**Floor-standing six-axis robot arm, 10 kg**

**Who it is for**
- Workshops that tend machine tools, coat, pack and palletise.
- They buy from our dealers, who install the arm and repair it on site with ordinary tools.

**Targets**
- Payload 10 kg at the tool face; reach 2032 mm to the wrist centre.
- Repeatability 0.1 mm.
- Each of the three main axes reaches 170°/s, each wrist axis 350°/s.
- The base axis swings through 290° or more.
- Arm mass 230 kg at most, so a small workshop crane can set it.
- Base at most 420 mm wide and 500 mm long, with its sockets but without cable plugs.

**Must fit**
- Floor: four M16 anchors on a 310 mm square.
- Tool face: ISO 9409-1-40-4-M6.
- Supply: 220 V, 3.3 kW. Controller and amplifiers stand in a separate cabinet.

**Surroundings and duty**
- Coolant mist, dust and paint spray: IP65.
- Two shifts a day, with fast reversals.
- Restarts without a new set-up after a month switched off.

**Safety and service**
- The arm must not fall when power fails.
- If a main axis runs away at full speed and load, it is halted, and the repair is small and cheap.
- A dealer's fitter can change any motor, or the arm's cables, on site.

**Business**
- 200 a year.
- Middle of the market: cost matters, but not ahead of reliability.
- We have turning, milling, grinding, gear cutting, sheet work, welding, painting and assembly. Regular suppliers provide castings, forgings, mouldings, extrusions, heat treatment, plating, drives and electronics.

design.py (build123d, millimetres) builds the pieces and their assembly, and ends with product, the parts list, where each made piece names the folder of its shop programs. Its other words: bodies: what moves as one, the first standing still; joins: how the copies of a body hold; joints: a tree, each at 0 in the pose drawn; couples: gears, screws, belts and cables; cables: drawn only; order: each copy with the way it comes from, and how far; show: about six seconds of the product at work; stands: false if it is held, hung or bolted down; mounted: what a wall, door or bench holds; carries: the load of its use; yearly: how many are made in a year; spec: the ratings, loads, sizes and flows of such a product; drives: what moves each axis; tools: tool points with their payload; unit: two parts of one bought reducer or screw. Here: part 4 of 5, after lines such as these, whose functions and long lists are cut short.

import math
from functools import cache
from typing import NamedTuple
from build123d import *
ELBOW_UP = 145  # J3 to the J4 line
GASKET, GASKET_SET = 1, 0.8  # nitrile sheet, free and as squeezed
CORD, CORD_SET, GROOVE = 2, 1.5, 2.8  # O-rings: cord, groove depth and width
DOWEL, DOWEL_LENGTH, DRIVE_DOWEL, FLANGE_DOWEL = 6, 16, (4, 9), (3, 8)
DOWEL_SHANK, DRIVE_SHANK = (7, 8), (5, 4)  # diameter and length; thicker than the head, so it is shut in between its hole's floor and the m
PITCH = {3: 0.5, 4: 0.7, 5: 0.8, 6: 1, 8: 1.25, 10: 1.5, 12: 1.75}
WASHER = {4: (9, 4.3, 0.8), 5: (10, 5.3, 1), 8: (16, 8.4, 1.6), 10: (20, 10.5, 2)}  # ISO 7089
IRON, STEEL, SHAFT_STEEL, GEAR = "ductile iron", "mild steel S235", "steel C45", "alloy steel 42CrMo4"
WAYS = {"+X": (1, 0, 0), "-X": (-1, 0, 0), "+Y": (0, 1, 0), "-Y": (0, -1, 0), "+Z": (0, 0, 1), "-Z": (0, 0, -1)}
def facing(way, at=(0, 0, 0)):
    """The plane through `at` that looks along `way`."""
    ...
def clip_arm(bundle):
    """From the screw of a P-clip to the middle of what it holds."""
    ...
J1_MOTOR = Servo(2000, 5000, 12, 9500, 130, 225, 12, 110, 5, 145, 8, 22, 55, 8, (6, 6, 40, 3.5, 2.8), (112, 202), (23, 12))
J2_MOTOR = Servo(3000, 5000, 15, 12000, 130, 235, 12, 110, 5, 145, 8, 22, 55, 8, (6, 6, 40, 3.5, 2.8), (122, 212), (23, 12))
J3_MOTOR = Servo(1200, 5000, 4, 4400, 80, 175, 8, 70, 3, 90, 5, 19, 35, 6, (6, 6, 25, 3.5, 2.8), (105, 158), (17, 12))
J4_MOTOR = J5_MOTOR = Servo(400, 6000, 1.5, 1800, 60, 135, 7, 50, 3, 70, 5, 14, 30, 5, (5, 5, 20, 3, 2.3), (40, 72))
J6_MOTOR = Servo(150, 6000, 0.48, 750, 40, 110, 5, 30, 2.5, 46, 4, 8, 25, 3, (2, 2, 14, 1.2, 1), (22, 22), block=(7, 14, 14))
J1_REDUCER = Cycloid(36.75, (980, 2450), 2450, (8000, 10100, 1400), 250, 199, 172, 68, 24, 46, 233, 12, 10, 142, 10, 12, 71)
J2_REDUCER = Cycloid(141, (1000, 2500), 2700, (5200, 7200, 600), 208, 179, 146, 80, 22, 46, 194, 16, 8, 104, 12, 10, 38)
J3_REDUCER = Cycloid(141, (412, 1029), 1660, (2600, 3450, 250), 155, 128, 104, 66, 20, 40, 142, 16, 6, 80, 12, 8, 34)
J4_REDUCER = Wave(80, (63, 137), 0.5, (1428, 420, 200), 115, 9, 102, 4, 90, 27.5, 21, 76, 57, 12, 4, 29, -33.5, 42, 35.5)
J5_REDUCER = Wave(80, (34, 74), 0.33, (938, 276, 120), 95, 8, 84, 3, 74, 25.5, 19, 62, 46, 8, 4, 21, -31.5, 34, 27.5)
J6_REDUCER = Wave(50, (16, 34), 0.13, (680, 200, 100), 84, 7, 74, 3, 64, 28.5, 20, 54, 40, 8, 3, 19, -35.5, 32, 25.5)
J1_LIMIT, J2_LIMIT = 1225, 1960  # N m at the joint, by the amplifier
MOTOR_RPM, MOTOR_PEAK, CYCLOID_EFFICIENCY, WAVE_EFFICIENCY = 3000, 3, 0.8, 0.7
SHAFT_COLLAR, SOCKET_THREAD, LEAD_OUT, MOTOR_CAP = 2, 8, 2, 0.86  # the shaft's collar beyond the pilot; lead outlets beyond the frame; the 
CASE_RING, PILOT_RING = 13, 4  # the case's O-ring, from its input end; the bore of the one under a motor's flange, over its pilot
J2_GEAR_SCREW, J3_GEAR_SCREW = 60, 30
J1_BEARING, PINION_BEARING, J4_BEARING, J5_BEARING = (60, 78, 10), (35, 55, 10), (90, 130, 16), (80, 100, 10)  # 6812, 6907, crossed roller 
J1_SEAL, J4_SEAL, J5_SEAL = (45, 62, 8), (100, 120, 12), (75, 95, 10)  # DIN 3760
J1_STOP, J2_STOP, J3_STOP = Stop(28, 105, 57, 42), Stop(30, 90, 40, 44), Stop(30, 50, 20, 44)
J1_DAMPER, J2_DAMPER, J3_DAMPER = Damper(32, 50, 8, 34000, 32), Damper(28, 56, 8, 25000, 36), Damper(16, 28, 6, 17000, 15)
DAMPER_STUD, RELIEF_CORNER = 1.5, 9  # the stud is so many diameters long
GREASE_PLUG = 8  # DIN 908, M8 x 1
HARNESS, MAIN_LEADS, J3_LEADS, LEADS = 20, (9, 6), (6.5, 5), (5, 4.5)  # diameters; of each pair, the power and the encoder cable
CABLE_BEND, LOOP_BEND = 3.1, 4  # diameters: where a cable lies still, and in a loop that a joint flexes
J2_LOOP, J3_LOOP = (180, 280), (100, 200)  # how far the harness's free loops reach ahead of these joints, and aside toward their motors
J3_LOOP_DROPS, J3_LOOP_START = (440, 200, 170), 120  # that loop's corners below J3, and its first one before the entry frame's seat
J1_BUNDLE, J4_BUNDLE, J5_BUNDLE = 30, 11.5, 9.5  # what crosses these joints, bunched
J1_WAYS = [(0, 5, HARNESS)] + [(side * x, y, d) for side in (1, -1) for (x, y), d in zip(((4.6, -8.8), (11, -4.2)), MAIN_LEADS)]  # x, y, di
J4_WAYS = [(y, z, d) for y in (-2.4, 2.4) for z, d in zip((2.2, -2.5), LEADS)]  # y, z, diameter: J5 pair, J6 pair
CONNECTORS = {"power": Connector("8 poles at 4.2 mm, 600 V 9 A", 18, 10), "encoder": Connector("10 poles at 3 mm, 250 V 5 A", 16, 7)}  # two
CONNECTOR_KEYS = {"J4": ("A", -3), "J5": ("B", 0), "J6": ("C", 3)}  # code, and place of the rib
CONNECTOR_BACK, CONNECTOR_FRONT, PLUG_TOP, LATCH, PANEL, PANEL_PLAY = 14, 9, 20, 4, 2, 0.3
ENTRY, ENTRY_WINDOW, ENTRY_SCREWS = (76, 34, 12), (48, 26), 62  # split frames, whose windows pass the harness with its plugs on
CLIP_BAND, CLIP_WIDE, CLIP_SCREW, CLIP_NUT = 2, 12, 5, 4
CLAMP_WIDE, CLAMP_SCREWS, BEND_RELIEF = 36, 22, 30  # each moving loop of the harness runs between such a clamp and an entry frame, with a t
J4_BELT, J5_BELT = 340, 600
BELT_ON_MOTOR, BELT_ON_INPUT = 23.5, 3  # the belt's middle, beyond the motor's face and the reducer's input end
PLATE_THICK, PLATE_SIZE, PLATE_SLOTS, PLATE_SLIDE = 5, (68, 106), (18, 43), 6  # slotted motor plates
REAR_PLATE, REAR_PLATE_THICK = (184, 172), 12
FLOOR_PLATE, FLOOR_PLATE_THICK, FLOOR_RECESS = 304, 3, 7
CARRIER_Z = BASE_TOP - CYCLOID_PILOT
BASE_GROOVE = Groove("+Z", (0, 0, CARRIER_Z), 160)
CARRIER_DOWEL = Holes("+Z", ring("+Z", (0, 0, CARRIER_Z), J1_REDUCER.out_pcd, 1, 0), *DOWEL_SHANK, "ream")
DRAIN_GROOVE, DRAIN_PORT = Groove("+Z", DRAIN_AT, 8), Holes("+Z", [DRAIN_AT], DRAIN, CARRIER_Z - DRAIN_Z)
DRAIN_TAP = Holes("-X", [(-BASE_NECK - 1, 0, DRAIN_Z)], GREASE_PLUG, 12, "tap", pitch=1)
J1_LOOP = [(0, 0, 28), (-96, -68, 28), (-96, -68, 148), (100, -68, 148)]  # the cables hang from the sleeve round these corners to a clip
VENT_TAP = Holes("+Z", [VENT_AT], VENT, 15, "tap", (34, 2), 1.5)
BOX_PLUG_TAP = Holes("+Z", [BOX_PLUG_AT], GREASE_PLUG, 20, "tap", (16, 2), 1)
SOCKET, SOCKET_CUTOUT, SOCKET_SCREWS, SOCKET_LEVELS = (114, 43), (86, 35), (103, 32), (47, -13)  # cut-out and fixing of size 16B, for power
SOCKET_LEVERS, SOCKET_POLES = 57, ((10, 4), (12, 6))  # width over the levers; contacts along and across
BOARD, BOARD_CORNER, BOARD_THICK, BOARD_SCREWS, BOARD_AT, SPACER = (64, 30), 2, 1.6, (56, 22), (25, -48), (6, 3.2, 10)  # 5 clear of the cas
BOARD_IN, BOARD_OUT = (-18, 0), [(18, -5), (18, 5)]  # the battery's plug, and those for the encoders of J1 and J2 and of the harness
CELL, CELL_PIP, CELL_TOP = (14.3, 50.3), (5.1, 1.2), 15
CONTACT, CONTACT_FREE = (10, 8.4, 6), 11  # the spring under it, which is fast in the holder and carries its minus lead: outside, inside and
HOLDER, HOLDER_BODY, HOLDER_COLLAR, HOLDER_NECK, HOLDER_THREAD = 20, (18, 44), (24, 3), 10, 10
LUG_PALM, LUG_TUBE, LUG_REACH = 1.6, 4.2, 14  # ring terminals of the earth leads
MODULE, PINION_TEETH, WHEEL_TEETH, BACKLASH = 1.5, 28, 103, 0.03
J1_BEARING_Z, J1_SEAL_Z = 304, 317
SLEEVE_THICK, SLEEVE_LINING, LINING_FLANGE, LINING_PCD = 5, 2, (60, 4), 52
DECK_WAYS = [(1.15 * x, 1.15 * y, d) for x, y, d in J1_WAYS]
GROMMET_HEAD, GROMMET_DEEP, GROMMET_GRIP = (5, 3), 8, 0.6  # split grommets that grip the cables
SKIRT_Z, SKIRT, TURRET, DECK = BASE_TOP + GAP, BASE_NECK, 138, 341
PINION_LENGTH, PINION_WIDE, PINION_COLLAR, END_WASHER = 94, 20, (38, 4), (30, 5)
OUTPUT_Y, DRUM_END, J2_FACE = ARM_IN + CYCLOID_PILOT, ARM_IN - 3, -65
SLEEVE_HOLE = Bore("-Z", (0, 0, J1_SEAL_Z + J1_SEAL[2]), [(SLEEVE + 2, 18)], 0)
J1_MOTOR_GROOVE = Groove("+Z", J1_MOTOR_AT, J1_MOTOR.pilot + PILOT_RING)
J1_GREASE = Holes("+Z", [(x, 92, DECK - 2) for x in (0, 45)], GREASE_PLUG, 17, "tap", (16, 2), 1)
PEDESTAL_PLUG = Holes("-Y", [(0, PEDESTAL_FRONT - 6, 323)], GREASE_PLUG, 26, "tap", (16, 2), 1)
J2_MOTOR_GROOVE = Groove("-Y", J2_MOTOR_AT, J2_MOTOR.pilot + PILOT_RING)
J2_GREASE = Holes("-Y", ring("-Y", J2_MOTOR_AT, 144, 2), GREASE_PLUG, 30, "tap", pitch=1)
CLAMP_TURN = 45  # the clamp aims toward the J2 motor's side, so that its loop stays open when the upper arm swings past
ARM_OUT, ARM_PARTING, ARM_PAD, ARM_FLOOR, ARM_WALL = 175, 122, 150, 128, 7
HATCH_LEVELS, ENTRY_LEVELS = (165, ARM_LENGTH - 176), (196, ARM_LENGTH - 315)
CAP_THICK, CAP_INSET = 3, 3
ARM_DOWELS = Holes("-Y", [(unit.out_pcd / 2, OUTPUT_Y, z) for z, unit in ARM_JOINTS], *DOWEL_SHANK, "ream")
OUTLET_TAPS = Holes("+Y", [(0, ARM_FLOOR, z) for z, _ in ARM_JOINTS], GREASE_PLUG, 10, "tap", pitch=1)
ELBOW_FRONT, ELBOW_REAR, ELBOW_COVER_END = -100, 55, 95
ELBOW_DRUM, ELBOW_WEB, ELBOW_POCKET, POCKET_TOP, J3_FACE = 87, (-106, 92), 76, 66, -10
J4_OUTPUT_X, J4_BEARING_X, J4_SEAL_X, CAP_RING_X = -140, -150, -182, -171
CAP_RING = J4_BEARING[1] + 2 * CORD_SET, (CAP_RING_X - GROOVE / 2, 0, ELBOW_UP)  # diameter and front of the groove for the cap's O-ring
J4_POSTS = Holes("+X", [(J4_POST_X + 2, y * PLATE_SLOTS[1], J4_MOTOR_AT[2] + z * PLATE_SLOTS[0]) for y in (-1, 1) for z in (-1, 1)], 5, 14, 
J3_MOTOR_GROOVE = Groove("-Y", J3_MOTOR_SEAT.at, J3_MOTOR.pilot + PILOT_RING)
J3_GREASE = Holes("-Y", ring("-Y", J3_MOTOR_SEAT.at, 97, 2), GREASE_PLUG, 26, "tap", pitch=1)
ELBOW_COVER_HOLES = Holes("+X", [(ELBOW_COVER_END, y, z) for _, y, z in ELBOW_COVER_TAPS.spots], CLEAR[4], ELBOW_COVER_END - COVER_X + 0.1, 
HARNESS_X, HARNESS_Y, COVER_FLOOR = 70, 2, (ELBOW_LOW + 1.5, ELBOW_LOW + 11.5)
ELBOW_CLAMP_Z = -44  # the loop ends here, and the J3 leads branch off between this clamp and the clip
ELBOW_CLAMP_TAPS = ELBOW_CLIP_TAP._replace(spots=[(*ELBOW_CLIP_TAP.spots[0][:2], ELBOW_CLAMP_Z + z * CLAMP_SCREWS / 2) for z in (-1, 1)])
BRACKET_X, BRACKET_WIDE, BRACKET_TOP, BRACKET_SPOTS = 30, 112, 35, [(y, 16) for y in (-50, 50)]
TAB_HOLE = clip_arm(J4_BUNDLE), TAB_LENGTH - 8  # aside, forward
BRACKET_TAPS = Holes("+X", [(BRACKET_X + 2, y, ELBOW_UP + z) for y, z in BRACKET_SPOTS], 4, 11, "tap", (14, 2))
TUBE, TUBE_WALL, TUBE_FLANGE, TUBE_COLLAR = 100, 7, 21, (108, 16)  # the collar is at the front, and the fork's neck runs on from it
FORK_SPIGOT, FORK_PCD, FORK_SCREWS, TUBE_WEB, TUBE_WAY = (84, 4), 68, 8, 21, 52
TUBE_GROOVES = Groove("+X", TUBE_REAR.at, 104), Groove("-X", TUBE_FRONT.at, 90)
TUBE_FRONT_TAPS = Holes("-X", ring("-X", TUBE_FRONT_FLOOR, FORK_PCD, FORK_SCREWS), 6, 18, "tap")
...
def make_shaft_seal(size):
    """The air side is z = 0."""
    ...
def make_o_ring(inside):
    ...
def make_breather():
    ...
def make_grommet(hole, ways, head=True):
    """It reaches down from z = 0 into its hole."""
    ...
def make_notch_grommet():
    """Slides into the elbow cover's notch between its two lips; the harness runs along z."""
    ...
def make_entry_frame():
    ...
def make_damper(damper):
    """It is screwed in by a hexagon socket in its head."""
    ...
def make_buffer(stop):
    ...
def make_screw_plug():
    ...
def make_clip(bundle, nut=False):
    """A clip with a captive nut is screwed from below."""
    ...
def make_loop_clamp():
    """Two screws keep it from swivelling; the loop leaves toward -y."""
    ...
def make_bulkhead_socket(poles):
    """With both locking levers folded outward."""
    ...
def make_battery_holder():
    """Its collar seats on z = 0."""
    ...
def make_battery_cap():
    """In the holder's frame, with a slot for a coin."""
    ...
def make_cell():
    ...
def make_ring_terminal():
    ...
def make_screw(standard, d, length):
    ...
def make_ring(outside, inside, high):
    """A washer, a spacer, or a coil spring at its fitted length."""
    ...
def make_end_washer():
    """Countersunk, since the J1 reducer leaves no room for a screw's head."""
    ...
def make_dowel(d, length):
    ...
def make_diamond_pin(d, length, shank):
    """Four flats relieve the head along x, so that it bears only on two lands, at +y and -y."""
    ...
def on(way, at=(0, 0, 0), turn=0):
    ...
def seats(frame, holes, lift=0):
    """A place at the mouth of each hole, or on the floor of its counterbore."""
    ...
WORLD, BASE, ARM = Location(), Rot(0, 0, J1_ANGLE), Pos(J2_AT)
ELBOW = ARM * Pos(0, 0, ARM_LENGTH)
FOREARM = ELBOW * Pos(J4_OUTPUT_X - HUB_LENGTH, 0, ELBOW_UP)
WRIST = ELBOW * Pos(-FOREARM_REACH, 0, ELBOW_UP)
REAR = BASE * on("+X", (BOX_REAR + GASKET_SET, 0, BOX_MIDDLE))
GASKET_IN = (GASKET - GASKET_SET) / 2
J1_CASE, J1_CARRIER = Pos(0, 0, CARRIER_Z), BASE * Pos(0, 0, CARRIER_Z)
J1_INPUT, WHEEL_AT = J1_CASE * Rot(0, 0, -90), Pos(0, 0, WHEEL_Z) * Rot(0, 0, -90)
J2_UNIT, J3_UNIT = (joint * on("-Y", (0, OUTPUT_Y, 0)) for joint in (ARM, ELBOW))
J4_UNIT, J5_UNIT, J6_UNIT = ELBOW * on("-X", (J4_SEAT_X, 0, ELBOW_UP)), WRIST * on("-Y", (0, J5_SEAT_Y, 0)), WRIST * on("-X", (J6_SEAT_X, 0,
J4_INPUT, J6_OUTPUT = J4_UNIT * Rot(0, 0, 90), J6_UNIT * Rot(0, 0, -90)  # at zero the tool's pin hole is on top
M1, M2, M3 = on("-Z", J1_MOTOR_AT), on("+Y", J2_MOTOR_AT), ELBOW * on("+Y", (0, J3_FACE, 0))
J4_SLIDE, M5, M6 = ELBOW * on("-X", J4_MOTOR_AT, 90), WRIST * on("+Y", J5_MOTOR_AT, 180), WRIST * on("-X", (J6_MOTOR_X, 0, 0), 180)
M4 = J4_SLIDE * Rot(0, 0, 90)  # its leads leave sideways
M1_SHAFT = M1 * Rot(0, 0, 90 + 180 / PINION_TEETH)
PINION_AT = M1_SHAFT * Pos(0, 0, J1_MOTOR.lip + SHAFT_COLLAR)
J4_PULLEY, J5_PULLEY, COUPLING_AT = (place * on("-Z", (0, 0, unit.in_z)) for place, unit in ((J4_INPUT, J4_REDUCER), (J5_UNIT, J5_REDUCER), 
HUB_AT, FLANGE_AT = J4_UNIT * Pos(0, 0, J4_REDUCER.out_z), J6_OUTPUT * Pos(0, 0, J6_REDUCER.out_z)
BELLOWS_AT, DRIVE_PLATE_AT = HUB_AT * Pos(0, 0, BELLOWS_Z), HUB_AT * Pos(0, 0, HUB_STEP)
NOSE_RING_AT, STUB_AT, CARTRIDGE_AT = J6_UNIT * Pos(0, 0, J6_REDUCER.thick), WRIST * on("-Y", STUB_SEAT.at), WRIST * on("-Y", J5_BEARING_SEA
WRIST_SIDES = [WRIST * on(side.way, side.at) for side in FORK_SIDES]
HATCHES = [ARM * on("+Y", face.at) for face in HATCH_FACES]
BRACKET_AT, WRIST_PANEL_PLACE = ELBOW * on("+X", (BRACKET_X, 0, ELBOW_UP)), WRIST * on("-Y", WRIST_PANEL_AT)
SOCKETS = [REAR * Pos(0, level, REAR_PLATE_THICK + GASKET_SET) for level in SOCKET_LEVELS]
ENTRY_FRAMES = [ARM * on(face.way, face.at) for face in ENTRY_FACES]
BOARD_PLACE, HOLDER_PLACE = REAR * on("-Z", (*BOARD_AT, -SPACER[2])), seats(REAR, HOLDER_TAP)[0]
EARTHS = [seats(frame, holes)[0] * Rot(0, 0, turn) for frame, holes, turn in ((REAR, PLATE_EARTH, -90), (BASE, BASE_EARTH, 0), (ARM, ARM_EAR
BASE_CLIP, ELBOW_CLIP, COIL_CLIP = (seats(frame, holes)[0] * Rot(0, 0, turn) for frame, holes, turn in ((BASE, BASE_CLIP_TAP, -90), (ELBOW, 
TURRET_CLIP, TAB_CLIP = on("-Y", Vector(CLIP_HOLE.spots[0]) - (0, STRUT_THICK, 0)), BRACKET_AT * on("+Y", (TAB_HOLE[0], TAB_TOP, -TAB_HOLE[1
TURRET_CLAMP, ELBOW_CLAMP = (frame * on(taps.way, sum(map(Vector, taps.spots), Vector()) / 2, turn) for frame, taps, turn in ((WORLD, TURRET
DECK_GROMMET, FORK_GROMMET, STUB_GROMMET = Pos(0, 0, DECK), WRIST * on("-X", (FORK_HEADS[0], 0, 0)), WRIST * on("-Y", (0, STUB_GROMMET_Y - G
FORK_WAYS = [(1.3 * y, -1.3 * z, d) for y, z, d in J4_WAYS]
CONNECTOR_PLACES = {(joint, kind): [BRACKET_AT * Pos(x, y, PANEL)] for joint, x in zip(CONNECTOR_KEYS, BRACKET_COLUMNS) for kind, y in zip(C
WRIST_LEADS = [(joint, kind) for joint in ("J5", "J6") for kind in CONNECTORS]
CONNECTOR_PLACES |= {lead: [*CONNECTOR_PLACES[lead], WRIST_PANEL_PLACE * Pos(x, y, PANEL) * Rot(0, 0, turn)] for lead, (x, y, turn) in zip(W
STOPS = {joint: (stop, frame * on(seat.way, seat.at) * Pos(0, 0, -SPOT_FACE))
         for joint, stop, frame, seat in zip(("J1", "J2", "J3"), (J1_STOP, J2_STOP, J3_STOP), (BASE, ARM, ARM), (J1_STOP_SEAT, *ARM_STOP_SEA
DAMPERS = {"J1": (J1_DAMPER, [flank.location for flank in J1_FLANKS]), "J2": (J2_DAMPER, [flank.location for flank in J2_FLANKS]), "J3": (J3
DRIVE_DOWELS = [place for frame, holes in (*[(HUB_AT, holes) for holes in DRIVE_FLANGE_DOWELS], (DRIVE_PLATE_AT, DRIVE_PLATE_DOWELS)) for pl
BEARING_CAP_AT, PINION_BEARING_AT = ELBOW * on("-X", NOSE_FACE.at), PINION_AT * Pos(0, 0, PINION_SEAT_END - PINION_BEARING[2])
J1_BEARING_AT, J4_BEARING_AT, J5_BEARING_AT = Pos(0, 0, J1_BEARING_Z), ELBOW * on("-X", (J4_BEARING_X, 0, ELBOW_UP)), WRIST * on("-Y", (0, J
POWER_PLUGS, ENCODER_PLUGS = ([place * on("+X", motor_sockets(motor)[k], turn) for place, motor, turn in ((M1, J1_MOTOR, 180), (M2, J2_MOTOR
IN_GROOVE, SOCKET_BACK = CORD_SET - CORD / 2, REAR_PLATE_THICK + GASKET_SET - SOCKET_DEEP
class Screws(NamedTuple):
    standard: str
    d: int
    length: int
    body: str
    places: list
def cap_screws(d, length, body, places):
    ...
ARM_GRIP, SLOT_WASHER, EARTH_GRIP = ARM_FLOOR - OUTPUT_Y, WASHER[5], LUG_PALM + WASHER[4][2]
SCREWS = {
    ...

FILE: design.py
    "J3 case screw": cap_screws(6, 35, "elbow", seats(J3_UNIT, case_holes(J3_REDUCER))),
    "J3 motor screw": cap_screws(5, 20, "elbow", seats(M3, motor_holes(J3_MOTOR))),
    "J3 gear screw": cap_screws(6, J3_GEAR_SCREW, "J3 rotor", [M3 * Pos(0, 0, gear_screw_seat(J3_MOTOR, J3_GEAR_SCREW))]),
    "J4 reducer screw": cap_screws(4, 20, "elbow", seats(J4_UNIT, wave_holes(J4_REDUCER))),
    "J4 pulley screw": cap_screws(3, 8, "J4 input", seats(J4_PULLEY, pulley_holes(J4_REDUCER))),
    "J4 motor screw": cap_screws(5, 12, "elbow", seats(M4, motor_holes(J4_MOTOR))),
    "J4 plate screw": cap_screws(5, 16, "elbow", seats(ELBOW, J4_POSTS, PLATE_THICK + SLOT_WASHER[2])),
    "J4 set screw": Screws("ISO4026", 4, 8, "J4 rotor", seats(M4, SET_SCREW)),
    "Bracket screw": cap_screws(4, 10, "elbow", seats(ELBOW, BRACKET_TAPS, PANEL)),
    "Tab clip screw": cap_screws(5, 10, "elbow", [TAB_CLIP * on("-Z", (0, 0, -PANEL))]),
    "Elbow clip screw": cap_screws(5, 10, "elbow", [ELBOW_CLIP * Pos(0, 0, CLIP_BAND)]),
    "Elbow clamp screw": cap_screws(5, 10, "elbow", seats(ELBOW, ELBOW_CLAMP_TAPS, CLIP_BAND)),
    "Elbow cover screw": cap_screws(4, 35, "elbow", seats(ELBOW, ELBOW_COVER_HOLES)),
    "Bearing cap screw": cap_screws(4, 12, "elbow", seats(BEARING_CAP_AT, BEARING_CAP_HOLES)),
    "J4 output screw": cap_screws(4, 12, "forearm", seats(HUB_AT, DRIVE_FLANGE_HOLES)),
    "J4 coupling screw": cap_screws(6, 16, "forearm", seats(BELLOWS_AT, BELLOWS_HOLES)),
    "Drive plate screw": cap_screws(4, 12, "forearm", seats(DRIVE_PLATE_AT, DRIVE_PLATE_HOLES[0])),
    "Hub screw": cap_screws(4, 55, "forearm", seats(DRIVE_PLATE_AT, DRIVE_PLATE_HOLES[1])),
    "Liner screw": cap_screws(3, 10, "forearm", seats(DRIVE_PLATE_AT, LINER_TAPS, LINER_THICK)),
    "Tube screw": cap_screws(6, 30, "forearm", seats(HUB_AT, HUB_TAPS, TUBE_FLANGE)),
    "Fork screw": cap_screws(6, 40, "forearm", seats(FOREARM, TUBE_FRONT_TAPS, FORK_END.at[0] - FORK_HEADS[0])),
    "Coil clip screw": cap_screws(5, 10, "forearm", [COIL_CLIP * Pos(0, 0, CLIP_BAND)]),
    "Wrist panel screw": cap_screws(4, 10, "forearm", seats(WRIST, WRIST_PANEL_TAPS, PANEL)),
    "J5 reducer screw": cap_screws(3, 14, "forearm", seats(WRIST, J5_CASE_TAPS, J5_REDUCER.thick)),
    "J5 pulley screw": cap_screws(3, 8, "J5 input", seats(J5_PULLEY, pulley_holes(J5_REDUCER))),
    "J5 motor screw": cap_screws(5, 12, "forearm", seats(M5, motor_holes(J5_MOTOR))),
    "J5 plate screw": cap_screws(5, 16, "forearm", seats(WRIST, J5_POSTS, PLATE_THICK + SLOT_WASHER[2])),
    "J5 set screw": Screws("ISO4026", 4, 8, "J5 rotor", seats(M5, SET_SCREW)),
    "Cartridge screw": cap_screws(3, 8, "forearm", seats(CARTRIDGE_AT, CARTRIDGE_HOLES)),
    "Wrist cover screw": cap_screws(4, 25, "forearm", [place for side in WRIST_SIDES for place in seats(side * Pos(0, 0, GASKET_SET), WRIST_COVER_HOLES)]),
    "J5 output screw": cap_screws(4, 12, "wrist", seats(J5_UNIT, wave_threads(J5_REDUCER)[0], J5_OUTPUT_Y + TILT_HALF - STUB_SEAT.steps[0][1])),
    "Stub screw": cap_screws(4, 35, "wrist", seats(STUB_AT, STUB_HOLES)),
    "J6 motor screw": cap_screws(4, 10, "wrist", seats(M6, motor_holes(J6_MOTOR))),
    "Motor ring screw": cap_screws(3, 16, "wrist", seats(M6, MOTOR_RING_HOLES)),
    "Coupling screw": cap_screws(3, 8, "J6 rotor", seats(COUPLING_AT, COUPLING_HOLES)),
    "Nose screw": cap_screws(3, 20, "wrist", seats(NOSE_RING_AT, NOSE_RING_HOLES)),
    "Flange screw": cap_screws(3, 12, "flange", seats(FLANGE_AT, FLANGE_HOLES)),
}


def screws(name):
    standard, d, length, _, places = SCREWS[name]
    return [place * make_screw(standard, d, length) for place in places]


def copies(part, *places):
    return [place * part for place in places]


def connectors(make, joint, kind):
    return copies(make(CONNECTORS[kind], joint), *CONNECTOR_PLACES[joint, kind])


def pin_place(joint):
    stop, seat = STOPS[joint]
    return seat * Pos(0, 0, stop.proud - stop.length)


def o_ring(frame, groove):
    return frame * on(groove.way, groove.at) * Pos(0, 0, -IN_GROOVE) * make_o_ring(groove.inside)


# ---------------------------------------------------------------- cable ways
def spot(frame, x=0, y=0, z=0):
    return (frame * Pos(x, y, z)).position


class Bend(NamedTuple):
    """A corner of a cable that has a radius of its own."""
    at: Vector
    radius: float


def cable(d, finish, *runs):
    """A cable through runs of (body, corner, ...), bent round each corner."""
    corners = [(body, *(corner if isinstance(corner, Bend) else (Vector(corner), CABLE_BEND * d))) for body, *run in runs for corner in run]
    heading = [(b[1] - a[1]).normalized() for a, b in zip(corners, corners[1:])]
    through = [(*corners[0][:2], heading[0])]
    for (body, corner, radius), before, after in zip(corners[1:], heading, heading[1:]):
        half = math.radians(before.get_angle(after)) / 2
        back = radius * math.tan(half)
        middle = [(body, corner + (after - before).normalized() * radius * (1 / math.cos(half) - 1), (before + after).normalized())] if half > 0.5 else []
        through += [(body, corner - before * back, before), *middle, (body, corner + after * back, after)] if back > 1 else [(body, corner, before)]
    through.append((*corners[-1][:2], heading[-1]))
    return {"d": d, "finish": finish, "through": [[body, [round(v, 2) for v in at], [round(v, 3) for v in way]] for body, at, way in through]}


def socket_back(level, across, up=0, straight=0):
    return spot(REAR, across, SOCKET_LEVELS[level] + up, SOCKET_BACK - straight)


def slack_loop(k):
    """Cable k from the base's clip round the hanging loop and up the sleeve, in its place in the bundle."""
    path, aside, harness = [Vector(0, 0, CARRIER_Z), *[spot(BASE, *corner) for corner in J1_LOOP]], Vector(*J1_WAYS[k][:2]), Vector(*J1_WAYS[0][:2])
    corners = [path[0] + aside]
    for before, at, after in zip(path, path[1:], path[2:]):
        coming, going = (at - before).normalized(), (after - at).normalized()
        corners.append(Bend(at + aside - coming * aside.dot(going), CABLE_BEND * HARNESS + (harness - aside).dot(going)))
        aside, harness = (offset - (coming + going) * offset.dot(going) for offset in (aside, harness))
    return [path[-1] + aside, *corners[::-1]]


def to_clip(k, level, across, up):
    """From the back of a socket to where cable k comes out of the base's clip."""
    clip = slack_loop(k)[0]
    return socket_back(level, across, up), socket_back(level, across, up, 24), clip + spot(BASE, 46), clip + spot(BASE, 20)


def up_sleeve(k, *start):
    """The 0.69 m between the base's clip and the deck's grommet twist with J1, by 212 degrees a metre at most."""
    x, y, _ = DECK_WAYS[k]
    return [("frame", *start, *slack_loop(k)), ("turret", (x, y, DECK - GROMMET_DEEP))]


def over_deck(k, high):
    return (*DECK_WAYS[k][:2], DECK + high)


def from_earth(k, straight):
    return spot(EARTHS[k], LUG_REACH, 0, LUG_TUBE / 2), spot(EARTHS[k], LUG_REACH + straight, 0, LUG_TUBE / 2)


def into_plug(plug, thread, straight):
    out, _, high = plug_outlet(thread)
    return spot(plug, out + straight, 0, high), spot(plug, out, 0, high)


def from_motor(place, motor, which, straight):
    tip = Vector(motor_sockets(motor)[which])
    return spot(place, *tip), spot(place, *(tip + ((0, 0, -straight) if motor.block else (straight, 0, 0))))


def into_panel(place, end, straight):
    """To the back of a socket (end is -CONNECTOR_BACK) or of its plug (PLUG_TOP)."""
    return spot(place, z=end + math.copysign(straight, end)), spot(place, z=end)


def harness_tail(joint, kind, d):
    """From the harness's end inside the elbow cover to a plug on the bracket."""
    place, aside = CONNECTOR_PLACES[joint, kind][0], CONNECTOR_KEYS[joint][1] * 1.8
    x = HARNESS_X + (4 if kind == "power" else -3)
    return ("elbow", *[spot(ELBOW, x, HARNESS_Y + aside, COVER_FLOOR[1] + up) for up in (10, 20)], *into_panel(place, PLUG_TOP, x - BRACKET_X - PANEL - PLUG_TOP))


def down_forearm(k, *round_motor):
    """From a socket in the elbow to a plug in the fork. The 0.69 m between the tab's clip and the fork's grommet twist with J4, by 275 degrees a metre at most."""
    (y, z, _), (wide, low, _), (in_elbow, in_fork) = J4_WAYS[k], FORK_WAYS[k], CONNECTOR_PLACES[WRIST_LEADS[k]]
    clip = BRACKET_X - TAB_HOLE[1]
    return [("elbow", *into_panel(in_elbow, -CONNECTOR_BACK, 9)[::-1], *[spot(ELBOW, clip + x, y, ELBOW_UP + z) for x in (15, -CLIP_WIDE)]),
            ("forearm", spot(DRIVE_PLATE_AT) + (0, y, z), *[spot(FORK_GROMMET, wide, low, out) for out in (-2 * GROMMET_DEEP, 16)], *[spot(WRIST, *corner) for corner in round_motor],
             *into_panel(in_fork, PLUG_TOP, 17 + 5 * (k % 2)))]


def coil(k):
    """From the J6 motor through the stub's grommet, up a helix into a flat spiral, and out through the cartridge's notch and the clip to a socket."""
    (x, z, d), place = STUB_WAYS[k], CONNECTOR_PLACES[WRIST_LEADS[2 + k]][1]
    y, start, side = -FORK_HALF - CLIP_BAND - sum(LEADS[:k]) - d / 2, 360 * COIL_TURNS + math.degrees(math.atan2(z, x)), WRIST_SOCKETS[2 + k][1]

    def polar(radius, angle, level):
        return spot(WRIST, radius * math.cos(math.radians(angle)), level, radius * math.sin(math.radians(angle)))

    turns = [(COIL_RADII[1] + (COIL_RADII[0] - COIL_RADII[1]) * n / 14, start - 100 + (COIL_START + 100 - start) * n / 14) for n in range(15)]
    spiral = [Bend(polar(1.06 * radius, angle, y), CABLE_BEND * d if n in (0, 14) else 0.8 * radius) for n, (radius, angle) in enumerate(turns)]
    outlet, clip = from_motor(M6, J6_MOTOR, k, 0)[0], FORK_CLIP_TAP.spots[0][0]
    return [("wrist", outlet, spot(WRIST, x, (outlet - spot(WRIST)).Y, z), spot(WRIST, x, STUB_GROMMET_Y - GROMMET_DEEP, z)),
            ("forearm", spot(WRIST, x, -62 - 2 * k, z), polar(18, start - 48, -74 - 4 * k), *spiral, spot(WRIST, 56, y, 0), spot(WRIST, clip + 15, y, 0),
             *[spot(WRIST, FORK_THROAT + 15, level, side) for level in (y, -12)], *into_panel(place, -CONNECTOR_BACK, 20))]


def electrics():
    power, signal, earth, sleeve = "black rubber", "green plastic", "yellow plastic", "#11806f plastic"
    (lower, upper), harness_end = ENTRY_FRAMES, to_clip(0, 0, 0, 0)[-1]
    (clip, clamp), inside = (spot(place, -clip_arm(HARNESS), 0, HARNESS / 2 + CLIP_BAND) for place in (TURRET_CLIP, TURRET_CLAMP)), -55
    pairs = list(zip(CONNECTORS, LEADS, (power, signal)))

    def up_elbow(z, dx=0, dy=0):
        return spot(ELBOW, HARNESS_X + dx, HARNESS_Y + dy, z)

    def flexing(*corners):
        return [Bend(corner, LOOP_BEND * HARNESS) for corner in corners]

    leaving = Vector(-1, 0, 0).rotate(Axis.Z, CLAMP_TURN)
    j2_loop = flexing(clamp + leaving * J2_LOOP[0] / -leaving.X, *[spot(ARM, x, -J2_LOOP[1], ENTRY_LEVELS[0]) for x in (-J2_LOOP[0], 0)])
    j3_loop = flexing(spot(upper, z=J3_LOOP_START), *[spot(ELBOW, -J3_LOOP[0], -J3_LOOP[1], -drop) for drop in J3_LOOP_DROPS[:2]], up_elbow(-J3_LOOP_DROPS[2]))
    return [
        # The harness crosses J2 and J3 in free loops of 0.78 and 0.73 m between their bend reliefs, long enough to bend on 3.5 diameters or more. Both run in a spring guard
        # With the upper arm upright, the J2 loop is clamped with half a turn of left-hand twist, which the forward swing unwinds.
        cable(HARNESS, sleeve, *up_sleeve(0, harness_end), ("turret", over_deck(0, 17), clip + (0, 0, -35), clip + (0, 0, 20), (clip.X, clip.Y, clamp.Z - 60), clamp - leaving * 70, clamp + leaving * 45, j2_loop[0]),
              ("upper arm", *j2_loop[1:], spot(lower, z=ENTRY[2] + BEND_RELIEF), spot(lower, z=inside), spot(upper, z=inside), j3_loop[0]),
              ("elbow", *j3_loop[1:], up_elbow(ELBOW_CLAMP_Z), up_elbow(COVER_FLOOR[1] + 10))),
        cable(13, power, ("frame", *to_clip(0, 0, -14, 10))),
        cable(11, signal, ("frame", *to_clip(0, 1, -28, 5)[:2], spot(BASE, 164, -78, 158), harness_end)),
        cable(MAIN_LEADS[0], power, *up_sleeve(1, *to_clip(1, 0, -32, 8)), ("turret", over_deck(1, 12), (6, -20, 430), *into_plug(POWER_PLUGS[0], 23, 52))),
        cable(MAIN_LEADS[1], signal, *up_sleeve(2, *to_clip(2, 1, -38, -10)), ("turret", over_deck(2, 12), (22, -10, 490), *into_plug(ENCODER_PLUGS[0], 12, 55))),
        cable(MAIN_LEADS[0], power, *up_sleeve(3, *to_clip(3, 0, -16, -10)), ("turret", over_deck(3, 10), (-10, -24, 385), (-88, -20, 385), *into_plug(POWER_PLUGS[1], 23, 60))),
        cable(MAIN_LEADS[1], signal, *up_sleeve(4, *to_clip(4, 1, 12, 10)), ("turret", over_deck(4, 24), (-98, -20, 365), *into_plug(ENCODER_PLUGS[1], 12, 60))),
        cable(J3_LEADS[0], power, ("elbow", up_elbow(-22, -3, -4), *into_plug(POWER_PLUGS[2], 17, 88))),
        cable(J3_LEADS[1], signal, ("elbow", up_elbow(-10, -5, -2), up_elbow(22, -8, -8), spot(ELBOW, 58, -135, 24), spot(ELBOW, 61, -138, -45), *into_plug(ENCODER_PLUGS[2], 12, 27))),
        *[cable(d, finish, harness_tail(joint, kind, d)) for joint in CONNECTOR_KEYS for kind, d, finish in pairs],
        *[cable(d, finish, ("elbow", *from_motor(M4, J4_MOTOR, k, 17), spot(ELBOW, *corner), *into_panel(CONNECTOR_PLACES["J4", kind][0], -CONNECTOR_BACK, straight)))
          for k, ((kind, d, finish), corner, straight) in enumerate(zip(pairs, ((-19, -49, 185), (-6, -58, 165)), (24, 32)))],
        *[cable(d, finish, *down_forearm(k, (280, -83 - 5 * (k % 2), across), (180, -83 - 5 * (k % 2), across)))
          for k, ((_, d, finish), across) in enumerate(zip(2 * pairs, [z for _, z, _ in WRIST_SOCKETS]))],
        # The J5 leads have 90 of slack, so that their sockets snap into the panel before it is screwed down, and come out with the motor
        *[cable(d, finish, ("forearm", *from_motor(M5, J5_MOTOR, k, 17), *[spot(WRIST, *corner) for corner in corners], *into_panel(CONNECTOR_PLACES["J5", kind][1], -CONNECTOR_BACK, straight)))
          for k, ((kind, d, finish), corners, straight) in enumerate(zip(pairs, (((152, 47, 47), (140, 9, 50)), ((156, -4, -48), (142, 32, -50))), (41, 62)))],
        *[cable(d, finish, *coil(k)) for k, (_, d, finish) in enumerate(pairs)],
        *[cable(1.5, finish, ("frame", *[spot(HOLDER_PLACE, 3 * pole, 0, -HOLDER_BODY[1] - more) for more in (0, 10 - 2 * pole)],
                              *[spot(BOARD_PLACE, BOARD_IN[0] + pole, BOARD_IN[1], z) for z in (30 - 2 * pole, BOARD_THICK)])) for pole, finish in ((1, "red plastic"), (-1, "black plastic"))],
        *[cable(2.5, "red plastic", ("frame", spot(BOARD_PLACE, *plug, BOARD_THICK), spot(BOARD_PLACE, *plug, out), socket_back(1, 36, up, out + 1), socket_back(1, 36, up)))
          for plug, up, out in zip(BOARD_OUT, (-6, 6), (24, 34))],
        cable(3.5, earth, ("frame", *from_earth(0, 14), spot(EARTHS[0], LUG_REACH + 14, 0, 32), socket_back(0, 30, -4, 23), socket_back(0, 30, -4))),
        cable(3.5, earth, ("frame", *from_earth(1, 20), spot(BASE, 110, 40, 135), socket_back(0, 20, -8, 45), socket_back(0, 20, -8))),
        cable(3.5, earth, ("upper arm", *from_earth(2, 16), spot(upper, 0, -70, inside), spot(upper, 0, -100, inside))),
    ]


# ---------------------------------------------------------------- entries of the product
GREEN, BLACK = "#11806f paint", "#252424 paint"
MOTORS = {"J1": J1_MOTOR, "J2": J2_MOTOR, "J3": J3_MOTOR, "J4": J4_MOTOR, "J5": J5_MOTOR, "J6": J6_MOTOR}
CYCLOIDS, WAVES = {"J1": J1_REDUCER, "J2": J2_REDUCER, "J3": J3_REDUCER}, {"J4": J4_REDUCER, "J5": J5_REDUCER, "J6": J6_REDUCER}
BEARINGS = {"J1": J1_BEARING, "Pinion": PINION_BEARING, "J4": J4_BEARING, "J5": J5_BEARING}


def made(name, material, finish):
    return {name: {"folder": name.lower().replace(" ", "_"), "material": material, "finish": finish}}


def bought(name, sold_as, material, finish, grams, *threads, **more):
    return {name: {"bought": sold_as, "material": material, "finish": finish, "grams": round(grams, 1), **({"threads": list(threads)} if threads else {}), **more}}


def thread(male, d, pitch, mouth, length):
    """From the origin of the plane `mouth`, against its normal."""
    return {"male": male, "d": d, "pitch": pitch, "from": list(mouth.origin), "to": list(mouth.offset(-length).origin)}


def tapped(*groups):
    return [thread(False, holes.d, pitch_of(holes), facing(holes.way, at), holes.depth) for holes in groups for at in holes.spots]


def motor_entries(joint, motor):
    name = f"AC servo motor {motor.watts} W 220 V, rated {MOTOR_RPM} rpm, top speed {motor.top_rpm} rpm, {motor.frame} flange, with shaft seal, 24 V brake {motor.brake} N m and absolute encoder"
    sockets = [thread(True, d, 1, facing("+X", tip), SOCKET_THREAD + 1) for d, tip in zip(motor.plugs, motor_sockets(motor))]
    return (bought(f"{joint} motor case", name, "aluminium", BLACK, 0.35 * motor.grams, *sockets)
            | bought(f"{joint} motor stator", name, "steel and copper", "copper", 0.32 * motor.grams)
            | bought(f"{joint} motor rotor", name, "steel", "bright steel", 0.23 * motor.grams, *tapped(shaft_thread(motor)))
            | bought(f"{joint} motor brake", name, "steel", "grey steel", 0.08 * motor.grams)
            | bought(f"{joint} motor encoder", name, "aluminium", "green plastic", 0.02 * motor.grams)
            | bought(f"{joint} key", "parallel key DIN6885 A {} x {} x {}, steel C45".format(*motor.key), "steel C45", "bright steel", math.prod(motor.key[:3]) * 0.0075))


def cycloid_entries(joint, unit):
    name = f"two-stage cycloidal reducer with main bearings and output seal, {unit.ratio} to 1, {unit.torque[0]} N m, tilt {unit.tilt} N m"
    return (bought(f"{joint} reducer case", name, "alloy steel", "blackened steel", unit.grams[0])
            | bought(f"{joint} reducer carrier", name, "alloy steel", "grey steel", unit.grams[1], *tapped(*carrier_threads(unit)))
            | bought(f"{joint} reducer input", name, "alloy steel", "bright steel", unit.grams[2], *tapped(J1_INPUT_THREADS) * (unit is J1_REDUCER))
            | {f"{joint} case O-ring": {"bought": f"ORING {unit.body - 2 * CORD_SET:g}x{CORD}"}, f"{joint} carrier O-ring": {"bought": f"ORING {unit.bore + 3}x{CORD}"},
               f"{joint} motor O-ring": {"bought": f"ORING {MOTORS[joint].pilot + PILOT_RING}x{CORD}"}})


def wave_entries(joint, unit):
    seals = "output seal" if unit is J6_REDUCER else "input and output seals"
    name = f"strain wave reducer with {seals}, output pilot and crossed roller bearing, {unit.ratio} to 1, {unit.torque[0]} N m, bore {unit.bore}"
    return (bought(f"{joint} reducer housing", name, "alloy steel", "grey steel", unit.grams[0])
            | bought(f"{joint} reducer output", name, "bearing steel", "bright steel", unit.grams[1], *tapped(wave_threads(unit)[0]))
            | bought(f"{joint} reducer input", name, "alloy steel", "bright steel", unit.grams[2], *tapped(wave_threads(unit)[1])))


def bearing_entries(joint, size):
    kind = "crossed roller" if size == J4_BEARING else "sealed thin section ball"
    name, grams = "{} bearing {} x {} x {}".format(kind, *size), (size[1] ** 2 - size[0] ** 2) * size[2] * 0.0042
    return bought(f"{joint} bearing outer ring", name, "bearing steel", "ground steel", 0.6 * grams) | bought(f"{joint} bearing inner ring", name, "bearing steel", "ground steel", 0.4 * grams)


def plug_entry(name, d, rating, grams):
    return bought(name, f"keyed angled circular plug M{d} x 1, screened, {rating}, IP67", "zinc", "black plastic", grams, thread(False, d, 1, facing("-Z", (0, 0, -SOCKET_THREAD)), SOCKET_THREAD))


def connector_entries(joint, kind):
    finish = "black plastic" if kind == "power" else "white plastic"
    return {name: entry for half, sold_as in (("socket", "snap-in panel socket"), ("plug", "latching plug"))
            for name, entry in bought(f"{joint} {kind} {half}", f"crimp connector, {sold_as}, {CONNECTORS[kind].kind}, key {CONNECTOR_KEYS[joint][0]}", "PA6", finish, 3).items()}

def stop_entries(joint, stop):
    buffer = bought(f"{joint} buffer", f"polyurethane sleeve {stop.d} x {stop.buffer} x {stop.proud}, 90 Shore A", "polyurethane rubber", "black plastic" if joint == "J1" else "#11806f plastic", stop.proud)
    pin = made("J1 stop pin", GEAR, "blackened steel") if joint == "J1" else {f"{joint} stop pin": {"bought": f"ISO2338 {stop.d}x{stop.length}"}}
    d, length, stud, newtons, stroke = DAMPERS[joint][0]
    name = f"single-use crash damper, aluminium crush tube {d} x {length}, stud M{stud}, {newtons / 1000:g} kN over {stroke} mm"
    return (buffer | pin
            | bought(f"{joint} damper", name, "aluminium", GREEN, 0.026 * d * length, thread(True, stud, PITCH[stud], Plane.XY, DAMPER_STUD * stud)))


def each(*names):
    """All copies of these screws, or the one copy of any other piece."""
    return [f"{name}-{k + 1}" for name in names for k in range(len(SCREWS[name].places) if name in SCREWS else 1)]


def some(name, *numbers):
    return [f"{name}-{k}" for k in numbers]


def halves(number, *ends):
    """The connectors on the elbow's bracket (1) or the wrist's panel (2)."""
    return [f"{joint} {kind} {end}-{number}" for (joint, kind), places in CONNECTOR_PLACES.items() if len(places) >= number for end in ends]


def body(name, *members):
    """A body's pieces, with the screws that are listed for it."""
    listed = [copy for member in members for copy in ([*member] if isinstance(member, list) else each(member))]
    return {name: listed + each(*[screw for screw, entry in SCREWS.items() if entry.body == name])}


def motor_frame(joint):
    return each(*[f"{joint} motor {part}" for part in ("case", "stator", "brake", "encoder")])


def hinge(name, fixed, moves, place, way, limits=None):
    return {"name": name, "type": "hinge", "on": fixed, "moves": moves, "at": list(spot(place)), "axis": list(WAYS[way]), **({"range": limits} if limits else {})}


def drive(joint, speed):
    """What the motor gives through its gearing, or what the reducer bears or the amplifier allows if that is less."""
    motor, (unit, efficiency, drag) = MOTORS[joint], (CYCLOIDS[joint], CYCLOID_EFFICIENCY, 0) if joint in CYCLOIDS else (WAVES[joint], WAVE_EFFICIENCY, WAVES[joint].drag)
    ratio = unit.ratio * (WHEEL_TEETH / PINION_TEETH if joint == "J1" else 1)
    torque = motor.watts / (MOTOR_RPM * math.pi / 30)
    rated, peak = (min(int((torque * times - drag) * ratio * efficiency), bears) for times, bears in zip((1, MOTOR_PEAK), unit.torque))
    return {"joint": joint, "by": each(f"{joint} motor stator", f"{joint} motor rotor"), "rated": rated, "peak": min(peak, {"J1": J1_LIMIT, "J2": J2_LIMIT}.get(joint, peak)),
            "speed": min(speed, int(6 * motor.top_rpm / ratio)), "brake": True}


def put(names, way=None, travel=40):
    """A step of the order; `way` is a side, or a place whose z points where the pieces come from."""
    names = each(names) if isinstance(names, str) and names[0] != "@" else [names] if isinstance(names, str) else names
    if way is None:
        return {"put": names}
    toward = WAYS[way] if isinstance(way, str) else spot(way, z=1) - spot(way)
    return {"put": names, "from": [round(v, 4) for v in toward], "travel": travel}


def by_way_of(names, *moves):
    """A step that takes several straight moves, given from the pieces' place outward."""
    return {"put": names, "path": [list(move) for move in moves]}


def tighten(name, first=0, last=None):
    entry = SCREWS[name]
    return put(each(name)[first:last], entry.places[first], entry.length + 3)


def stretch(name):
    """An O-ring is stretched or tucked into its groove and a belt laid over its pulleys, which "threaded" stands for"""
    return {"put": each(name), "in_place": "threaded"}


def earth_point(number):
    return [put(some(name, number), EARTHS[number - 1], 5) for name in ("Earth terminal", "Earth washer")]


def group(name, *order):
    return {"group": name, "steps": list(order)}


def keyed_motor(joint, place):
    return [put(motor_frame(joint) + each(f"{joint} motor rotor")), put(f"{joint} key", place * key_place(MOTORS[joint]).location, 10)]


def reducer(joint):
    return each(*[f"{joint} reducer {part}" for part in (("case", "carrier", "input") if joint in CYCLOIDS else ("housing", "output", "input"))])


def bearing(joint):
    return each(f"{joint} bearing outer ring", f"{joint} bearing inner ring")


def dampers(joint):
    damper, places = DAMPERS[joint]
    return [put(some(f"{joint} damper", k + 1), place, DAMPER_STUD * damper.stud + 3) for k, place in enumerate(places)]


def belt_motor(joint, place, number):
    return group(f"{joint} motor", *keyed_motor(joint, place), put(some("Motor plate", number), place), tighten(f"{joint} motor screw"),
                 put(some("Motor pulley", number), place), tighten(f"{joint} set screw"))


if __name__ == "__main__":
    dowel, screw_plug, washer = make_diamond_pin(DOWEL, DOWEL_LENGTH, DOWEL_SHANK), make_screw_plug(), make_ring(*SLOT_WASHER)
    assembly = Compound(children=[
        BASE * make_base(),  # Base-1
        BASE * on("-Z", (0, 0, FLOOR_RECESS + GASKET_IN)) * make_floor_gasket(),  # Floor gasket-1
        BASE * on("-Z", (0, 0, FLOOR_RECESS - GASKET_SET)) * make_floor_plate(),  # Floor plate-1
        *screws("Floor screw"),  # Floor screw
        REAR * Pos(0, 0, GASKET_IN - GASKET) * make_connector_gasket(),  # Connector gasket-1
        REAR * make_connector_plate(),  # Connector plate-1
        *screws("Connector plate screw"),  # Connector plate screw
        *copies(make_socket_gasket(), *[REAR * Pos(0, level, REAR_PLATE_THICK - GASKET_IN) for level in SOCKET_LEVELS]),  # Socket gasket
        SOCKETS[0] * make_bulkhead_socket(SOCKET_POLES[0]),  # Power socket-1
        SOCKETS[1] * make_bulkhead_socket(SOCKET_POLES[1]),  # Signal socket-1
        *screws("Socket screw"),  # Socket screw
        *copies(make_ring(*SPACER), *seats(REAR, BOARD_TAPS)),  # Board spacer
        BOARD_PLACE * make_battery_board(),  # Battery board-1
        *screws("Board screw"),  # Board screw
        HOLDER_PLACE * make_battery_holder(),  # Battery holder-1
        HOLDER_PLACE * Pos(0, 0, CELL_TOP - CELL[1] - CONTACT[2]) * make_ring(*CONTACT),  # Battery contact-1
        HOLDER_PLACE * Pos(0, 0, CELL_TOP - CELL[1]) * make_cell(),  # Encoder battery-1
        HOLDER_PLACE * make_battery_cap(),  # Battery cap-1
        *copies(make_ring_terminal(), *EARTHS),  # Earth terminal
        *copies(make_ring(*WASHER[4]), *[place * Pos(0, 0, LUG_PALM) for place in EARTHS]),  # Earth washer
        *screws("Earth screw"),  # Earth screw
        pin_place("J1") * make_j1_stop_pin(),  # J1 stop pin-1
        STOPS["J1"][1] * make_buffer(J1_STOP),  # J1 buffer-1
        BASE_CLIP * make_clip(J1_BUNDLE),  # Base clip-1
        *screws("Base clip screw"),  # Base clip screw
        o_ring(BASE, DRAIN_GROOVE),  # Drain O-ring-1
        o_ring(BASE, BASE_GROOVE),  # Base O-ring-1
        seats(BASE, VENT_TAP)[0] * make_breather(),  # Breather-1
        *copies(screw_plug, *seats(BASE, BOX_PLUG_TAP), *seats(WORLD, J1_GREASE), *seats(WORLD, J2_GREASE), *seats(ELBOW, J3_GREASE), *seats(WORLD, PEDESTAL_PLUG), *seats(ARM, OUTLET_TAPS)),  # Screw plug
        seats(BASE, DRAIN_TAP, -1.5)[0] * make_screw("DIN906", GREASE_PLUG, 8),  # Drain plug-1
        *copies(dowel, *[place for frame, holes in ((BASE, CARRIER_DOWEL), (ARM, ARM_DOWELS), (HUB_AT, HUB_DOWEL), (FOREARM, TUBE_FRONT_DOWEL)) for place in seats(frame, holes, -holes.depth)]),  # Dowel
        # J1
        J1_CASE * make_cycloid_case(J1_REDUCER),  # J1 reducer case-1
        J1_CARRIER * make_cycloid_carrier(J1_REDUCER),  # J1 reducer carrier-1
        J1_INPUT * make_hollow_input(),  # J1 reducer input-1
        J1_CASE * Pos(0, 0, J1_REDUCER.length - CASE_RING) * make_o_ring(J1_REDUCER.body - 2 * CORD_SET),  # J1 case O-ring-1
        J1_CARRIER * Pos(0, 0, IN_GROOVE) * make_o_ring(J1_REDUCER.bore + 3),  # J1 carrier O-ring-1
        *screws("J1 carrier screw"),  # J1 carrier screw
        *screws("J1 case screw"),  # J1 case screw
        J1_CARRIER * make_cable_sleeve(),  # Cable sleeve-1
        *screws("Sleeve screw"),  # Sleeve screw
        J1_CARRIER * Pos(0, 0, -SLEEVE_THICK) * make_sleeve_liner(),  # Sleeve liner-1
        *screws("Sleeve liner screw"),  # Sleeve liner screw
        WHEEL_AT * make_centre_wheel(),  # Centre wheel-1
        *screws("Wheel screw"),  # Wheel screw
        J1_BEARING_AT * make_outer_ring(J1_BEARING),  # J1 bearing outer ring-1
        J1_BEARING_AT * make_inner_ring(J1_BEARING),  # J1 bearing inner ring-1
        on("-Z", (0, 0, J1_SEAL_Z + J1_SEAL[2])) * make_shaft_seal(J1_SEAL),  # J1 seal-1
        WORLD * make_turret(),  # Turret-1
        *copies(make_damper(J1_DAMPER), *DAMPERS["J1"][1]),  # J1 damper
        M1 * make_motor_case(J1_MOTOR),  # J1 motor case-1
        M1 * make_motor_stator(J1_MOTOR),  # J1 motor stator-1
        M1 * make_motor_brake(J1_MOTOR),  # J1 motor brake-1
        M1 * make_motor_encoder(J1_MOTOR),  # J1 motor encoder-1
        M1_SHAFT * make_motor_rotor(J1_MOTOR),  # J1 motor rotor-1
        M1_SHAFT * key_place(J1_MOTOR).location * make_key(J1_MOTOR),  # J1 key-1
        o_ring(WORLD, J1_MOTOR_GROOVE),  # J1 motor O-ring-1
        *screws("J1 motor screw"),  # J1 motor screw
        PINION_AT * make_pinion(),  # Pinion-1
        PINION_AT * Pos(0, 0, PINION_LENGTH) * make_end_washer(),  # Pinion washer-1
        *screws("Pinion screw"),  # Pinion screw
        PINION_BEARING_AT * make_outer_ring(PINION_BEARING),  # Pinion bearing outer ring-1
        PINION_BEARING_AT * make_inner_ring(PINION_BEARING),  # Pinion bearing inner ring-1
        DECK_GROMMET * make_grommet(SLEEVE_HOLE.steps[0][0], DECK_WAYS),  # Deck grommet-1
        TURRET_CLIP * make_clip(HARNESS, True),  # Turret clip-1
        *screws("Turret clip screw"),  # Turret clip screw
        *copies(make_loop_clamp(), TURRET_CLAMP, ELBOW_CLAMP),  # Loop clamp
        *screws("Turret clamp screw"),  # Turret clamp screw
        *copies(make_angled_plug(J1_MOTOR.plugs[0]), *POWER_PLUGS[:2]),  # Power plug
        POWER_PLUGS[2] * make_angled_plug(J3_MOTOR.plugs[0]),  # J3 power plug-1
        *copies(make_angled_plug(J1_MOTOR.plugs[1]), *ENCODER_PLUGS),  # Encoder plug
        # J2
        J2_UNIT * make_cycloid_case(J2_REDUCER),  # J2 reducer case-1
        J2_UNIT * make_cycloid_carrier(J2_REDUCER),  # J2 reducer carrier-1
        M2 * make_input_gear(J2_REDUCER, J2_MOTOR, J2_FACE, J2_GEAR_SCREW),  # J2 reducer input-1
        J2_UNIT * Pos(0, 0, J2_REDUCER.length - CASE_RING) * make_o_ring(J2_REDUCER.body - 2 * CORD_SET),  # J2 case O-ring-1
        J2_UNIT * Pos(0, 0, IN_GROOVE) * make_o_ring(J2_REDUCER.bore + 3),  # J2 carrier O-ring-1
        *screws("J2 case screw"),  # J2 case screw
        *copies(make_ring(*WASHER[10]), *seats(J2_UNIT, carrier_threads(J2_REDUCER)[0], ARM_GRIP)),  # J2 output washer
        *screws("J2 output screw"),  # J2 output screw
        M2 * make_motor_case(J2_MOTOR),  # J2 motor case-1
        M2 * make_motor_stator(J2_MOTOR),  # J2 motor stator-1
        M2 * make_motor_brake(J2_MOTOR),  # J2 motor brake-1
        M2 * make_motor_encoder(J2_MOTOR),  # J2 motor encoder-1
        M2 * make_motor_rotor(J2_MOTOR),  # J2 motor rotor-1
        M2 * key_place(J2_MOTOR).location * make_key(J2_MOTOR),  # J2 key-1
        o_ring(WORLD, J2_MOTOR_GROOVE),  # J2 motor O-ring-1
        *screws("J2 motor screw"),  # J2 motor screw
        *screws("J2 gear screw"),  # J2 gear screw
        ARM * make_upper_arm(),  # Upper arm-1
        ARM * on("-Y", (0, ARM_PAD + GASKET - GASKET_IN, 0)) * make_shoulder_cap_gasket(),  # Shoulder cap gasket-1
        ELBOW * on("-Y", (0, ARM_PAD + GASKET - GASKET_IN, 0)) * make_elbow_cap_gasket(),  # Elbow cap gasket-1
        ARM * on("-Y", (0, ARM_PAD + GASKET_SET + CAP_THICK, 0)) * make_shoulder_cap(),  # Shoulder cap-1
        ELBOW * on("-Y", (0, ARM_PAD + GASKET_SET + CAP_THICK, 0)) * make_elbow_cap(),  # Elbow cap-1
        *screws("Cap screw"),  # Cap screw
        *copies(make_hatch_gasket(), *[place * Pos(0, 0, -GASKET_IN) for place in HATCHES]),  # Hatch gasket
        *copies(make_hatch_cover(), *[place * Pos(0, 0, GASKET_SET) for place in HATCHES]),  # Hatch cover
        *screws("Hatch screw"),  # Hatch screw
        pin_place("J2") * make_dowel(*J2_STOP[:2]),  # J2 stop pin-1
        pin_place("J3") * make_dowel(*J3_STOP[:2]),  # J3 stop pin-1
        STOPS["J2"][1] * make_buffer(J2_STOP),  # J2 buffer-1
        STOPS["J3"][1] * make_buffer(J3_STOP),  # J3 buffer-1
        *copies(make_damper(J2_DAMPER), *DAMPERS["J2"][1]),  # J2 damper
        *copies(make_damper(J3_DAMPER), *DAMPERS["J3"][1]),  # J3 damper
        *screws("Arm earth screw"),  # Arm earth screw
        *copies(make_entry_frame(), *ENTRY_FRAMES),  # Entry frame
        *screws("Entry screw"),  # Entry screw
        # J3
        J3_UNIT * make_cycloid_case(J3_REDUCER),  # J3 reducer case-1
        J3_UNIT * make_cycloid_carrier(J3_REDUCER),  # J3 reducer carrier-1
        M3 * make_input_gear(J3_REDUCER, J3_MOTOR, J3_FACE, J3_GEAR_SCREW),  # J3 reducer input-1
        J3_UNIT * Pos(0, 0, J3_REDUCER.length - CASE_RING) * make_o_ring(J3_REDUCER.body - 2 * CORD_SET),  # J3 case O-ring-1
        J3_UNIT * Pos(0, 0, IN_GROOVE) * make_o_ring(J3_REDUCER.bore + 3),  # J3 carrier O-ring-1
        *screws("J3 case screw"),  # J3 case screw
        *copies(make_ring(*WASHER[8]), *seats(J3_UNIT, carrier_threads(J3_REDUCER)[0], ARM_GRIP)),  # J3 output washer
        *screws("J3 output screw"),  # J3 output screw
        M3 * make_motor_case(J3_MOTOR),  # J3 motor case-1
        M3 * make_motor_stator(J3_MOTOR),  # J3 motor stator-1
        M3 * make_motor_brake(J3_MOTOR),  # J3 motor brake-1
        M3 * make_motor_encoder(J3_MOTOR),  # J3 motor encoder-1
        M3 * make_motor_rotor(J3_MOTOR),  # J3 motor rotor-1
        M3 * key_place(J3_MOTOR).location * make_key(J3_MOTOR),  # J3 key-1
        o_ring(ELBOW, J3_MOTOR_GROOVE),  # J3 motor O-ring-1
        *screws("J3 motor screw"),  # J3 motor screw
        *screws("J3 gear screw"),  # J3 gear screw
        ELBOW * make_elbow_housing(),  # Elbow housing-1
        ELBOW * on("+X", (ELBOW_REAR - GASKET_IN, 0, 0)) * make_elbow_gasket(),  # Elbow gasket-1
        ELBOW * make_elbow_cover(),  # Elbow cover-1
        *screws("Elbow cover screw"),  # Elbow cover screw
        ELBOW * Pos(HARNESS_X, HARNESS_Y, COVER_FLOOR[0]) * make_notch_grommet(),  # Cover grommet-1
        ELBOW_CLIP * make_clip(HARNESS),  # Elbow clip-1
        *screws("Elbow clip screw"),  # Elbow clip screw
        *screws("Elbow clamp screw"),  # Elbow clamp screw
        BRACKET_AT * make_connector_bracket(),  # Connector bracket-1
        *screws("Bracket screw"),  # Bracket screw
        TAB_CLIP * make_clip(J4_BUNDLE, True),  # Tab clip-1
        *screws("Tab clip screw"),  # Tab clip screw
        *connectors(make_panel_socket, "J4", "power"),  # J4 power socket
        *connectors(make_latching_plug, "J4", "power"),  # J4 power plug
        *connectors(make_panel_socket, "J4", "encoder"),  # J4 encoder socket
        *connectors(make_latching_plug, "J4", "encoder"),  # J4 encoder plug
        *connectors(make_panel_socket, "J5", "power"),  # J5 power socket
        *connectors(make_latching_plug, "J5", "power"),  # J5 power plug
        *connectors(make_panel_socket, "J5", "encoder"),  # J5 encoder socket
        *connectors(make_latching_plug, "J5", "encoder"),  # J5 encoder plug
        *connectors(make_panel_socket, "J6", "power"),  # J6 power socket
        *connectors(make_latching_plug, "J6", "power"),  # J6 power plug
        *connectors(make_panel_socket, "J6", "encoder"),  # J6 encoder socket
        *connectors(make_latching_plug, "J6", "encoder"),  # J6 encoder plug
        # J4
        J4_UNIT * make_wave_housing(J4_REDUCER),  # J4 reducer housing-1
        J4_UNIT * make_wave_output(J4_REDUCER),  # J4 reducer output-1
        J4_INPUT * make_wave_input(J4_REDUCER),  # J4 reducer input-1
        *screws("J4 reducer screw"),  # J4 reducer screw
        J4_PULLEY * make_input_pulley(J4_REDUCER),  # J4 pulley-1
        *screws("J4 pulley screw"),  # J4 pulley screw
        J4_SLIDE * Pos(0, 0, BELT_ON_MOTOR) * make_belt(J4_BELT),  # J4 belt-1
        M4 * make_motor_case(J4_MOTOR),  # J4 motor case-1
        M4 * make_motor_stator(J4_MOTOR),  # J4 motor stator-1
        M4 * make_motor_brake(J4_MOTOR),  # J4 motor brake-1
        M4 * make_motor_encoder(J4_MOTOR),  # J4 motor encoder-1
        M4 * make_motor_rotor(J4_MOTOR),  # J4 motor rotor-1
        M4 * key_place(J4_MOTOR).location * make_key(J4_MOTOR),  # J4 key-1
        *screws("J4 motor screw"),  # J4 motor screw
        *copies(make_motor_plate(), J4_SLIDE, M5),  # Motor plate
        *copies(washer, *seats(ELBOW, J4_POSTS, PLATE_THICK), *seats(WRIST, J5_POSTS, PLATE_THICK)),  # Plate washer
        *screws("J4 plate screw"),  # J4 plate screw
        *copies(make_motor_pulley(), M4, M5),  # Motor pulley
        *screws("J4 set screw"),  # J4 set screw
        J4_BEARING_AT * make_outer_ring(J4_BEARING),  # J4 bearing outer ring-1
        J4_BEARING_AT * make_inner_ring(J4_BEARING),  # J4 bearing inner ring-1
        ELBOW * on("+X", (J4_SEAL_X - J4_SEAL[2], 0, ELBOW_UP)) * make_shaft_seal(J4_SEAL),  # J4 seal-1
        BEARING_CAP_AT * make_bearing_cap(),  # Bearing cap-1
        ELBOW * on("+X", (CAP_RING_X, 0, ELBOW_UP)) * make_o_ring(CAP_RING[0] - 2 * CORD),  # Cap O-ring-1
        *screws("Bearing cap screw"),  # Bearing cap screw
        HUB_AT * make_bearing_disc(),  # Bearing disc-1
        HUB_AT * make_drive_flange(),  # Drive flange-1
        *screws("J4 output screw"),  # J4 output screw
        BELLOWS_AT * make_bellows_coupling(),  # J4 coupling-1
        *screws("J4 coupling screw"),  # J4 coupling screw
        HUB_AT * make_forearm_hub(),  # Forearm hub-1
        DRIVE_PLATE_AT * make_drive_plate(),  # Drive plate-1
        *copies(make_diamond_pin(*DRIVE_DOWEL, DRIVE_SHANK), *DRIVE_DOWELS),  # Drive dowel
        *screws("Drive plate screw"),  # Drive plate screw
        *screws("Hub screw"),  # Hub screw
        DRIVE_PLATE_AT * Pos(0, 0, DRIVE_THICK) * make_cable_liner(),  # Cable liner-1
        *screws("Liner screw"),  # Liner screw
        FOREARM * make_forearm_tube(),  # Forearm tube-1
        o_ring(FOREARM, TUBE_GROOVES[0]),  # Hub O-ring-1
        o_ring(FOREARM, TUBE_GROOVES[1]),  # Fork O-ring-1
        *screws("Tube screw"),  # Tube screw
        # J5
        WRIST * make_wrist_fork(),  # Wrist fork-1
        *screws("Fork screw"),  # Fork screw
        FORK_GROMMET * make_grommet(TUBE_WAY, FORK_WAYS),  # Fork grommet-1
        WRIST_PANEL_PLACE * make_wrist_panel(),  # Wrist panel-1
        *screws("Wrist panel screw"),  # Wrist panel screw
        COIL_CLIP * make_clip(J5_BUNDLE),  # Coil clip-1
        *screws("Coil clip screw"),  # Coil clip screw
        *copies(make_wrist_gasket(), *[side * Pos(0, 0, -GASKET_IN) for side in WRIST_SIDES]),  # Wrist gasket
